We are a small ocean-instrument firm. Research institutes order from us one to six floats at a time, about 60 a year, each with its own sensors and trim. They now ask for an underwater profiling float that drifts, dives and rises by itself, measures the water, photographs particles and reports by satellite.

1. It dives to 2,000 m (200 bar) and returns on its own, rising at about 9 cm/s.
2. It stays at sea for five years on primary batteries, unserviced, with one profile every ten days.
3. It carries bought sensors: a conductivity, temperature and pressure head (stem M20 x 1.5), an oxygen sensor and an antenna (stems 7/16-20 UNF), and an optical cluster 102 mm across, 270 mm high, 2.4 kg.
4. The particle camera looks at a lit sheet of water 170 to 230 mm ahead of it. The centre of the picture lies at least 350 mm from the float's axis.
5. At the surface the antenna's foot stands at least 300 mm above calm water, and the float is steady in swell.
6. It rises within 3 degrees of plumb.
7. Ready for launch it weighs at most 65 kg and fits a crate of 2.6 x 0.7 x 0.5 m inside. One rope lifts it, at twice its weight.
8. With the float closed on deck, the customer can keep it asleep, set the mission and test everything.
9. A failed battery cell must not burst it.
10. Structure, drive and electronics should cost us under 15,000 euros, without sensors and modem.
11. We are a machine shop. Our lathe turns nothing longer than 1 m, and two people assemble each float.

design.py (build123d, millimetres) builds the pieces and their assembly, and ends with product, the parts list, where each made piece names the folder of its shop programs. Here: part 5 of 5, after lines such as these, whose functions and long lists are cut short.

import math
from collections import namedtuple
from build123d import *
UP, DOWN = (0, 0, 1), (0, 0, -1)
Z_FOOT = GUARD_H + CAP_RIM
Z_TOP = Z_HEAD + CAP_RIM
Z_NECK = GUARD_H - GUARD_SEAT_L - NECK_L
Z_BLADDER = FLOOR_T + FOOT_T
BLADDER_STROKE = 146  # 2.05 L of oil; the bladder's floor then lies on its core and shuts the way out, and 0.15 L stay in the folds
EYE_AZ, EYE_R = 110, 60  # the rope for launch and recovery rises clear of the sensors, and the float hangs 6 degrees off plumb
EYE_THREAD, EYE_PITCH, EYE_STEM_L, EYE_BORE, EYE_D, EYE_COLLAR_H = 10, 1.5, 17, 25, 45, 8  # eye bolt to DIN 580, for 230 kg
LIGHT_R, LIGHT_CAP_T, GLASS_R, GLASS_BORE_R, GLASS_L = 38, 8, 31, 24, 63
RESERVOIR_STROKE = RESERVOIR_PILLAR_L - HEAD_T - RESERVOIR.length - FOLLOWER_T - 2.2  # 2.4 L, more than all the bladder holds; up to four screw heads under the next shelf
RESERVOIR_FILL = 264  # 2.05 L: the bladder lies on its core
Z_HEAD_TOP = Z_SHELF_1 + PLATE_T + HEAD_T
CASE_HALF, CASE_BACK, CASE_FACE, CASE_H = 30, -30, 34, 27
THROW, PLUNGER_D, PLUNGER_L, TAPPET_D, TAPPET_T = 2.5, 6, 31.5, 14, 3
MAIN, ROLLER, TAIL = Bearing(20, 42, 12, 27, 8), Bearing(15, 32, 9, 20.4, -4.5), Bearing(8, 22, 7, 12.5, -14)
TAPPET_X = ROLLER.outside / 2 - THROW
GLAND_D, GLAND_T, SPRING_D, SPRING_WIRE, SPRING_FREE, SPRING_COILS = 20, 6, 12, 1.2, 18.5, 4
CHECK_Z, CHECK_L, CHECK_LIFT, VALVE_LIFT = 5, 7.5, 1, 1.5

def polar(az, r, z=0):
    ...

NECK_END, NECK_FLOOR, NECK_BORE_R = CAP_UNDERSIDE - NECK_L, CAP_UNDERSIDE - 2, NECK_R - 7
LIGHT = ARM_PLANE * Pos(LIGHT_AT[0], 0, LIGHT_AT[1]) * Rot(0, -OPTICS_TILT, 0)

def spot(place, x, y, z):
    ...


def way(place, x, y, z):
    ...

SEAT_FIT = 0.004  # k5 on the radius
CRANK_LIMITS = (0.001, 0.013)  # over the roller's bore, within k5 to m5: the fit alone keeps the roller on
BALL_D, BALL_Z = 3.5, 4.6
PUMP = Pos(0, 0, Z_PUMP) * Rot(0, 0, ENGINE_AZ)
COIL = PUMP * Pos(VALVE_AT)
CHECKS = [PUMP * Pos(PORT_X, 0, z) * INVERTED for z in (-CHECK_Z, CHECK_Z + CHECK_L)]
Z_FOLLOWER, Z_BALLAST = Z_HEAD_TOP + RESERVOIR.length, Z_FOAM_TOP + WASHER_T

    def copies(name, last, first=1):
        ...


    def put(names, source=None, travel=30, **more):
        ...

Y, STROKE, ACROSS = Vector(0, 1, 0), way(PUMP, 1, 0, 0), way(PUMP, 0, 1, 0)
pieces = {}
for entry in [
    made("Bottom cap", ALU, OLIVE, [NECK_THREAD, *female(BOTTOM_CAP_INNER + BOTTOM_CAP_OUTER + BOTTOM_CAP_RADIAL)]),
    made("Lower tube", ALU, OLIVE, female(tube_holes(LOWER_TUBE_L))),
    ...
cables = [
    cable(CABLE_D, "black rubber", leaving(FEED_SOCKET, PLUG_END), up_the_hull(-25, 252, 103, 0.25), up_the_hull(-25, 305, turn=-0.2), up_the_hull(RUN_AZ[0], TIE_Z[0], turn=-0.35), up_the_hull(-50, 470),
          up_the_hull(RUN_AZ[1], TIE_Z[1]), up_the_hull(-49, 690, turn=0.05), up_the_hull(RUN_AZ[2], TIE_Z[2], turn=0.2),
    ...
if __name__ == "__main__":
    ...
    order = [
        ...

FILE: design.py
        put(["Green marker-1", *copies("Blue marker", 2)], in_place="threaded"), put([*copies("Cable tie", 3), "Arm tie-1", "Pair tie-1"], in_place="tied"),
    ]

    PUMP_AT, SEA_BAR = PUMP.position, 200
    IN_BLADDER, IN_RESERVOIR = [0, 0, Z_FOOT + NECK_FLOOR + 2], [0, 0, Z_HEAD_TOP - 2]
    # Trim: with oil and syntactic foam the float weighs 58.3 kg and displaces 56.0 to 58.0 L. It hovers at 2000 m with 0.6 L of the bladder's stroke,
    # reaches the surface with 0.9 L, and lifts antenna and sensor heads clear with the rest; its weight acts 68 under its buoyancy, and it rises within 1.5 degrees of plumb.
    product = {
        "name": "Biogeochemical profiling float with particle camera",
        "yearly": 60,
        "pieces": pieces,
        "bodies": {"hull": ["Bottom cap-1"],
                   "shaft": ["Eccentric shaft-1", "Gearmotor output-1", "Main bearing inner-1", "Roller inner-1", "Tail bearing inner-1"],
                   "roller": ["Roller outer-1"], "plunger": ["Plunger-1"], "inlet ball": ["Inlet ball-1"], "outlet ball": ["Outlet ball-1"],
                   "armature": ["Valve armature-1"], "bladder foot": ["Bladder foot-1"], "follower": ["Follower-1"]},
        "joins": [["Guard floor-1", "Guard-1", "weld"],  # hot-gas weld
                  ["Optode mast-1", "Optode foot-1", "weld"], ["Optode mast-1", "Mast head-1", "weld"], ["Antenna mast-1", "Antenna foot-1", "weld"], ["Antenna mast-1", "Mast head-2", "weld"],  # TIG
                  ["Laser-1", "Light core-1", "glue"], ["Sheet optic-1", "Light core-1", "glue"],  # the optic is turned until its sheet lies square to the core, and then glued
                  ["Desiccant-1", "Board carrier-1", "glue"], ["Camera desiccant-1", "Chassis-1", "glue"], ["Light desiccant-1", "Light core-1", "glue"],
                  ["Lens sleeve-1", "Lens barrel-1", "press"], ["Cradle peg-1", "Arm-1", "press"], ["Saddle pin-1", "Top cap-1", "press"], ["Valve screen-1", "Return valve-1", "press"],
                  *[[f"Key pin-{k}", name, "press"] for k, name in enumerate(("Bottom cap-1", "Hull ring-1", "Hull ring-1", "Top cap-1"), 1)],
                  ["Disc pin-1", "Hull ring-1", "press"], ["Main bearing outer-1", "Pump case-1", "press"], ["Tail bearing outer-1", "Pump case-1", "press"],
                  *[[f"{name} inner-1", "Eccentric shaft-1", "press"] for name in ("Main bearing", "Roller", "Tail bearing")],
                  *[[name, "Board carrier-1", "press"] for name in copies("Clinch nut", 4) + copies("Board post", 9)],
                  *[[name, "Chassis-1", "press"] for name in copies("Camera post", 4)],
                  ["Pressure line-1", "Long tube fitting-1", "crimp"], ["Pressure line-1", "Tube fitting-1", "crimp"],  # ferrules that their nuts swage
                  ["Bladder clamp-1", "Bladder-1", "clamp"], ["Bladder-1", "Bottom cap-1", "clamp"], ["Reservoir clamp-1", "Reservoir-1", "clamp"], ["Reservoir-1", "Reservoir head-1", "clamp"],
                  *[[name, "Oil hose-1", "clamp"] for name in copies("Hose clamp", 2)], *[[name, "Return hose-1", "clamp"] for name in copies("Hose clamp", 4, 3)],
                  ["Collar-1", "Collar liner-1", "clamp"], ["Collar liner-1", "Upper tube-1", "press"],  # the liner sticks in the collar, whose screw presses it into the hull's groove
                  ["Cluster liner-1", "Upper tube-1", "glue"], ["Cluster liner-2", "Top cap-1", "glue"],
                  *[[f"Cluster band-{k}", name, "clamp"] for k in (1, 2) for name in ("Fluorometer-1", f"Cluster liner-{k}")],
                  *[[strap, name, "tie"] for strap in copies("Pack strap", 2) for name in copies("Battery pack", 4) + copies("Battery pillar", 4)],
                  *[[f"Edge saddle-{k}", f"Shelf-{(k + 1) // 2}", "clamp"] for k in (1, 2, 3, 4)],
                  *[[f"Saddle band-{k}", name, "clamp"] for k in (1, 2) for name in ("Back pad-1", f"Band liner-{k}")],
                  *[[name, "Lower tube-1", "glue"] for name in copies("Band liner", 2)],
                  *[[f"Camera band-{k}", name, "clamp"] for k in (1, 2) for name in (f"Camera liner-{k}", "Arm-1")],
                  *[[name, "Camera housing-1", "glue"] for name in copies("Camera liner", 2)], ["Arm tie-1", "Arm-1", "tie"],
                  *[[name, "Lower tube-1", "tie"] for name in copies("Hull tie", 3)], *[[f"Cable tie-{k}", f"Hull tie-{k}", "tie"] for k in (1, 2, 3)]],
        "joints": [{"name": "pump", "type": "hinge", "on": "hull", "moves": "shaft", "at": PUMP_AT, "axis": UP},
                   {"name": "roller", "type": "hinge", "on": "shaft", "moves": "roller", "at": spot(PUMP, -THROW, 0, 0), "axis": UP},
                   {"name": "plunger", "type": "slide", "on": "hull", "moves": "plunger", "at": spot(PUMP, CASE_FACE, 0, 0), "axis": STROKE, "range": [0, 2 * THROW]},
                   *[{"name": f"{name} valve", "type": "slide", "on": "hull", "moves": f"{name} ball", "at": spot(place, 0, 0, BALL_Z), "axis": UP, "range": [0, CHECK_LIFT], "holds_by": "load"}
                     for name, place in zip(("inlet", "outlet"), CHECKS)],
                   {"name": "return valve", "type": "slide", "on": "hull", "moves": "armature", "at": COIL.position, "axis": UP, "range": [0, VALVE_LIFT]},
                   {"name": "bladder", "type": "slide", "on": "hull", "moves": "bladder foot", "at": [0, 0, Z_BLADDER], "axis": UP, "range": [0, BLADDER_STROKE], "holds_by": "load"},
                   {"name": "reservoir", "type": "slide", "on": "hull", "moves": "follower", "at": [0, 0, Z_FOLLOWER], "axis": UP, "range": [0, RESERVOIR_STROKE], "holds_by": "load"}],
        "stops": [{"joint": "bladder", "at": 0, "between": ["Bladder foot-1", "Guard floor-1"]},  # at its other end the foot stops on the core, with the bladder's floor between them
                  {"joint": "reservoir", "at": RESERVOIR_STROKE, "between": ["Follower-1", "Shelf screw-5"]}],
        "followers": [{"joint": "plunger", "between": ["Plunger-1", "Roller outer-1"], "toward": -1}],
        "springs": [{"copy": "Plunger spring-1", "from": ["plunger", spot(PUMP, TAPPET_X + TAPPET_T, 0, 0)], "to": ["hull", spot(PUMP, CASE_FACE - GLAND_T / 2, 0, 0)]},
                    {"copy": "Bladder-1", "from": ["hull", [0, 0, Z_NECK]], "to": ["bladder foot", [0, 0, Z_BLADDER]]},
                    {"copy": "Reservoir-1", "from": ["hull", [0, 0, Z_HEAD_TOP]], "to": ["follower", [0, 0, Z_FOLLOWER]]}],
        # The motor gives 95 mN m at 6 A and 164 at 10 A, through 15:1 at 81%; the plunger asks 0.8 N m rms and 1.55 at most.
        # The valve's needle asks 14 N at 2000 m, and the coil gives 18 at 8.5 V.
        "drives": [{"joint": "pump", "by": ["Gearmotor-1", "Gearmotor output-1"], "rated": 1.15, "peak": 2, "speed": 2100, "brake": False},
                   {"joint": "return valve", "by": ["Return valve-1", "Valve armature-1"], "rated": 25, "peak": 30, "speed": 150, "brake": False}],
        "tolerances": {"Eccentric shaft": {"features": [{"at": [-THROW - ROLLER.bore / 2 - SEAT_FIT, 0, 0], "size": [round(limit - 2 * SEAT_FIT, 3) for limit in CRANK_LIMITS], "ra": 0.8}]}},
        "cables": cables,
        "order": order,
        "show": [{"move": {"return valve": VALVE_LIFT}, "seconds": 0.3},
                 {"move": {"bladder": BLADDER_STROKE, "reservoir": RESERVOIR_FILL}, "seconds": 1.8},
                 {"move": {"return valve": 0}, "seconds": 0.3},
                 {"move": {"pump": 180, "outlet valve": CHECK_LIFT}, "seconds": 0.4, "steady": True},
                 {"move": {"pump": 360, "outlet valve": 0, "inlet valve": CHECK_LIFT}, "seconds": 0.4, "steady": True},
                 {"move": {"pump": 2880, "inlet valve": 0, "bladder": 0, "reservoir": 0}, "seconds": 2.6, "steady": True},
                 {"light": True, "seconds": 0.6}],
        "stands": False,
        "spec": {"grams": 50000,
                 "size": [None, None, 2300], "volts": 10.8,
                 "loads": [{"in": "Manifold-1", "bar": SEA_BAR}, {"in": "Pressure line-1", "bar": SEA_BAR}, {"joint": "pump", "newton_metres": 1.55},
                           {"on": "Lifting eye-1", "newtons": 1200, "way": UP, "at": polar(EYE_AZ, EYE_R, Z_TOP + EYE_D)},  # twice its weight on the rope
                           {"on": "Light cap-1", "newtons": 100, "way": way(LIGHT, 1, 0, 0), "at": spot(LIGHT, -LIGHT_R, 0, LIGHT_CAP_T / 2)}],  # a hand's push on deck
                 "flows": [{"of": "oil", "bar": SEA_BAR, "in": IN_BLADDER, "out": IN_RESERVOIR, "open": {"return valve": VALVE_LIFT}, "shut": {"return valve": 0}, "bore": 0.5},
                           {"of": "oil", "bar": SEA_BAR, "in": IN_RESERVOIR, "out": IN_BLADDER, "open": {"inlet valve": CHECK_LIFT, "outlet valve": CHECK_LIFT},
                            "shut": {"inlet valve": 0, "outlet valve": 0}, "bore": 0.5}]},
    }
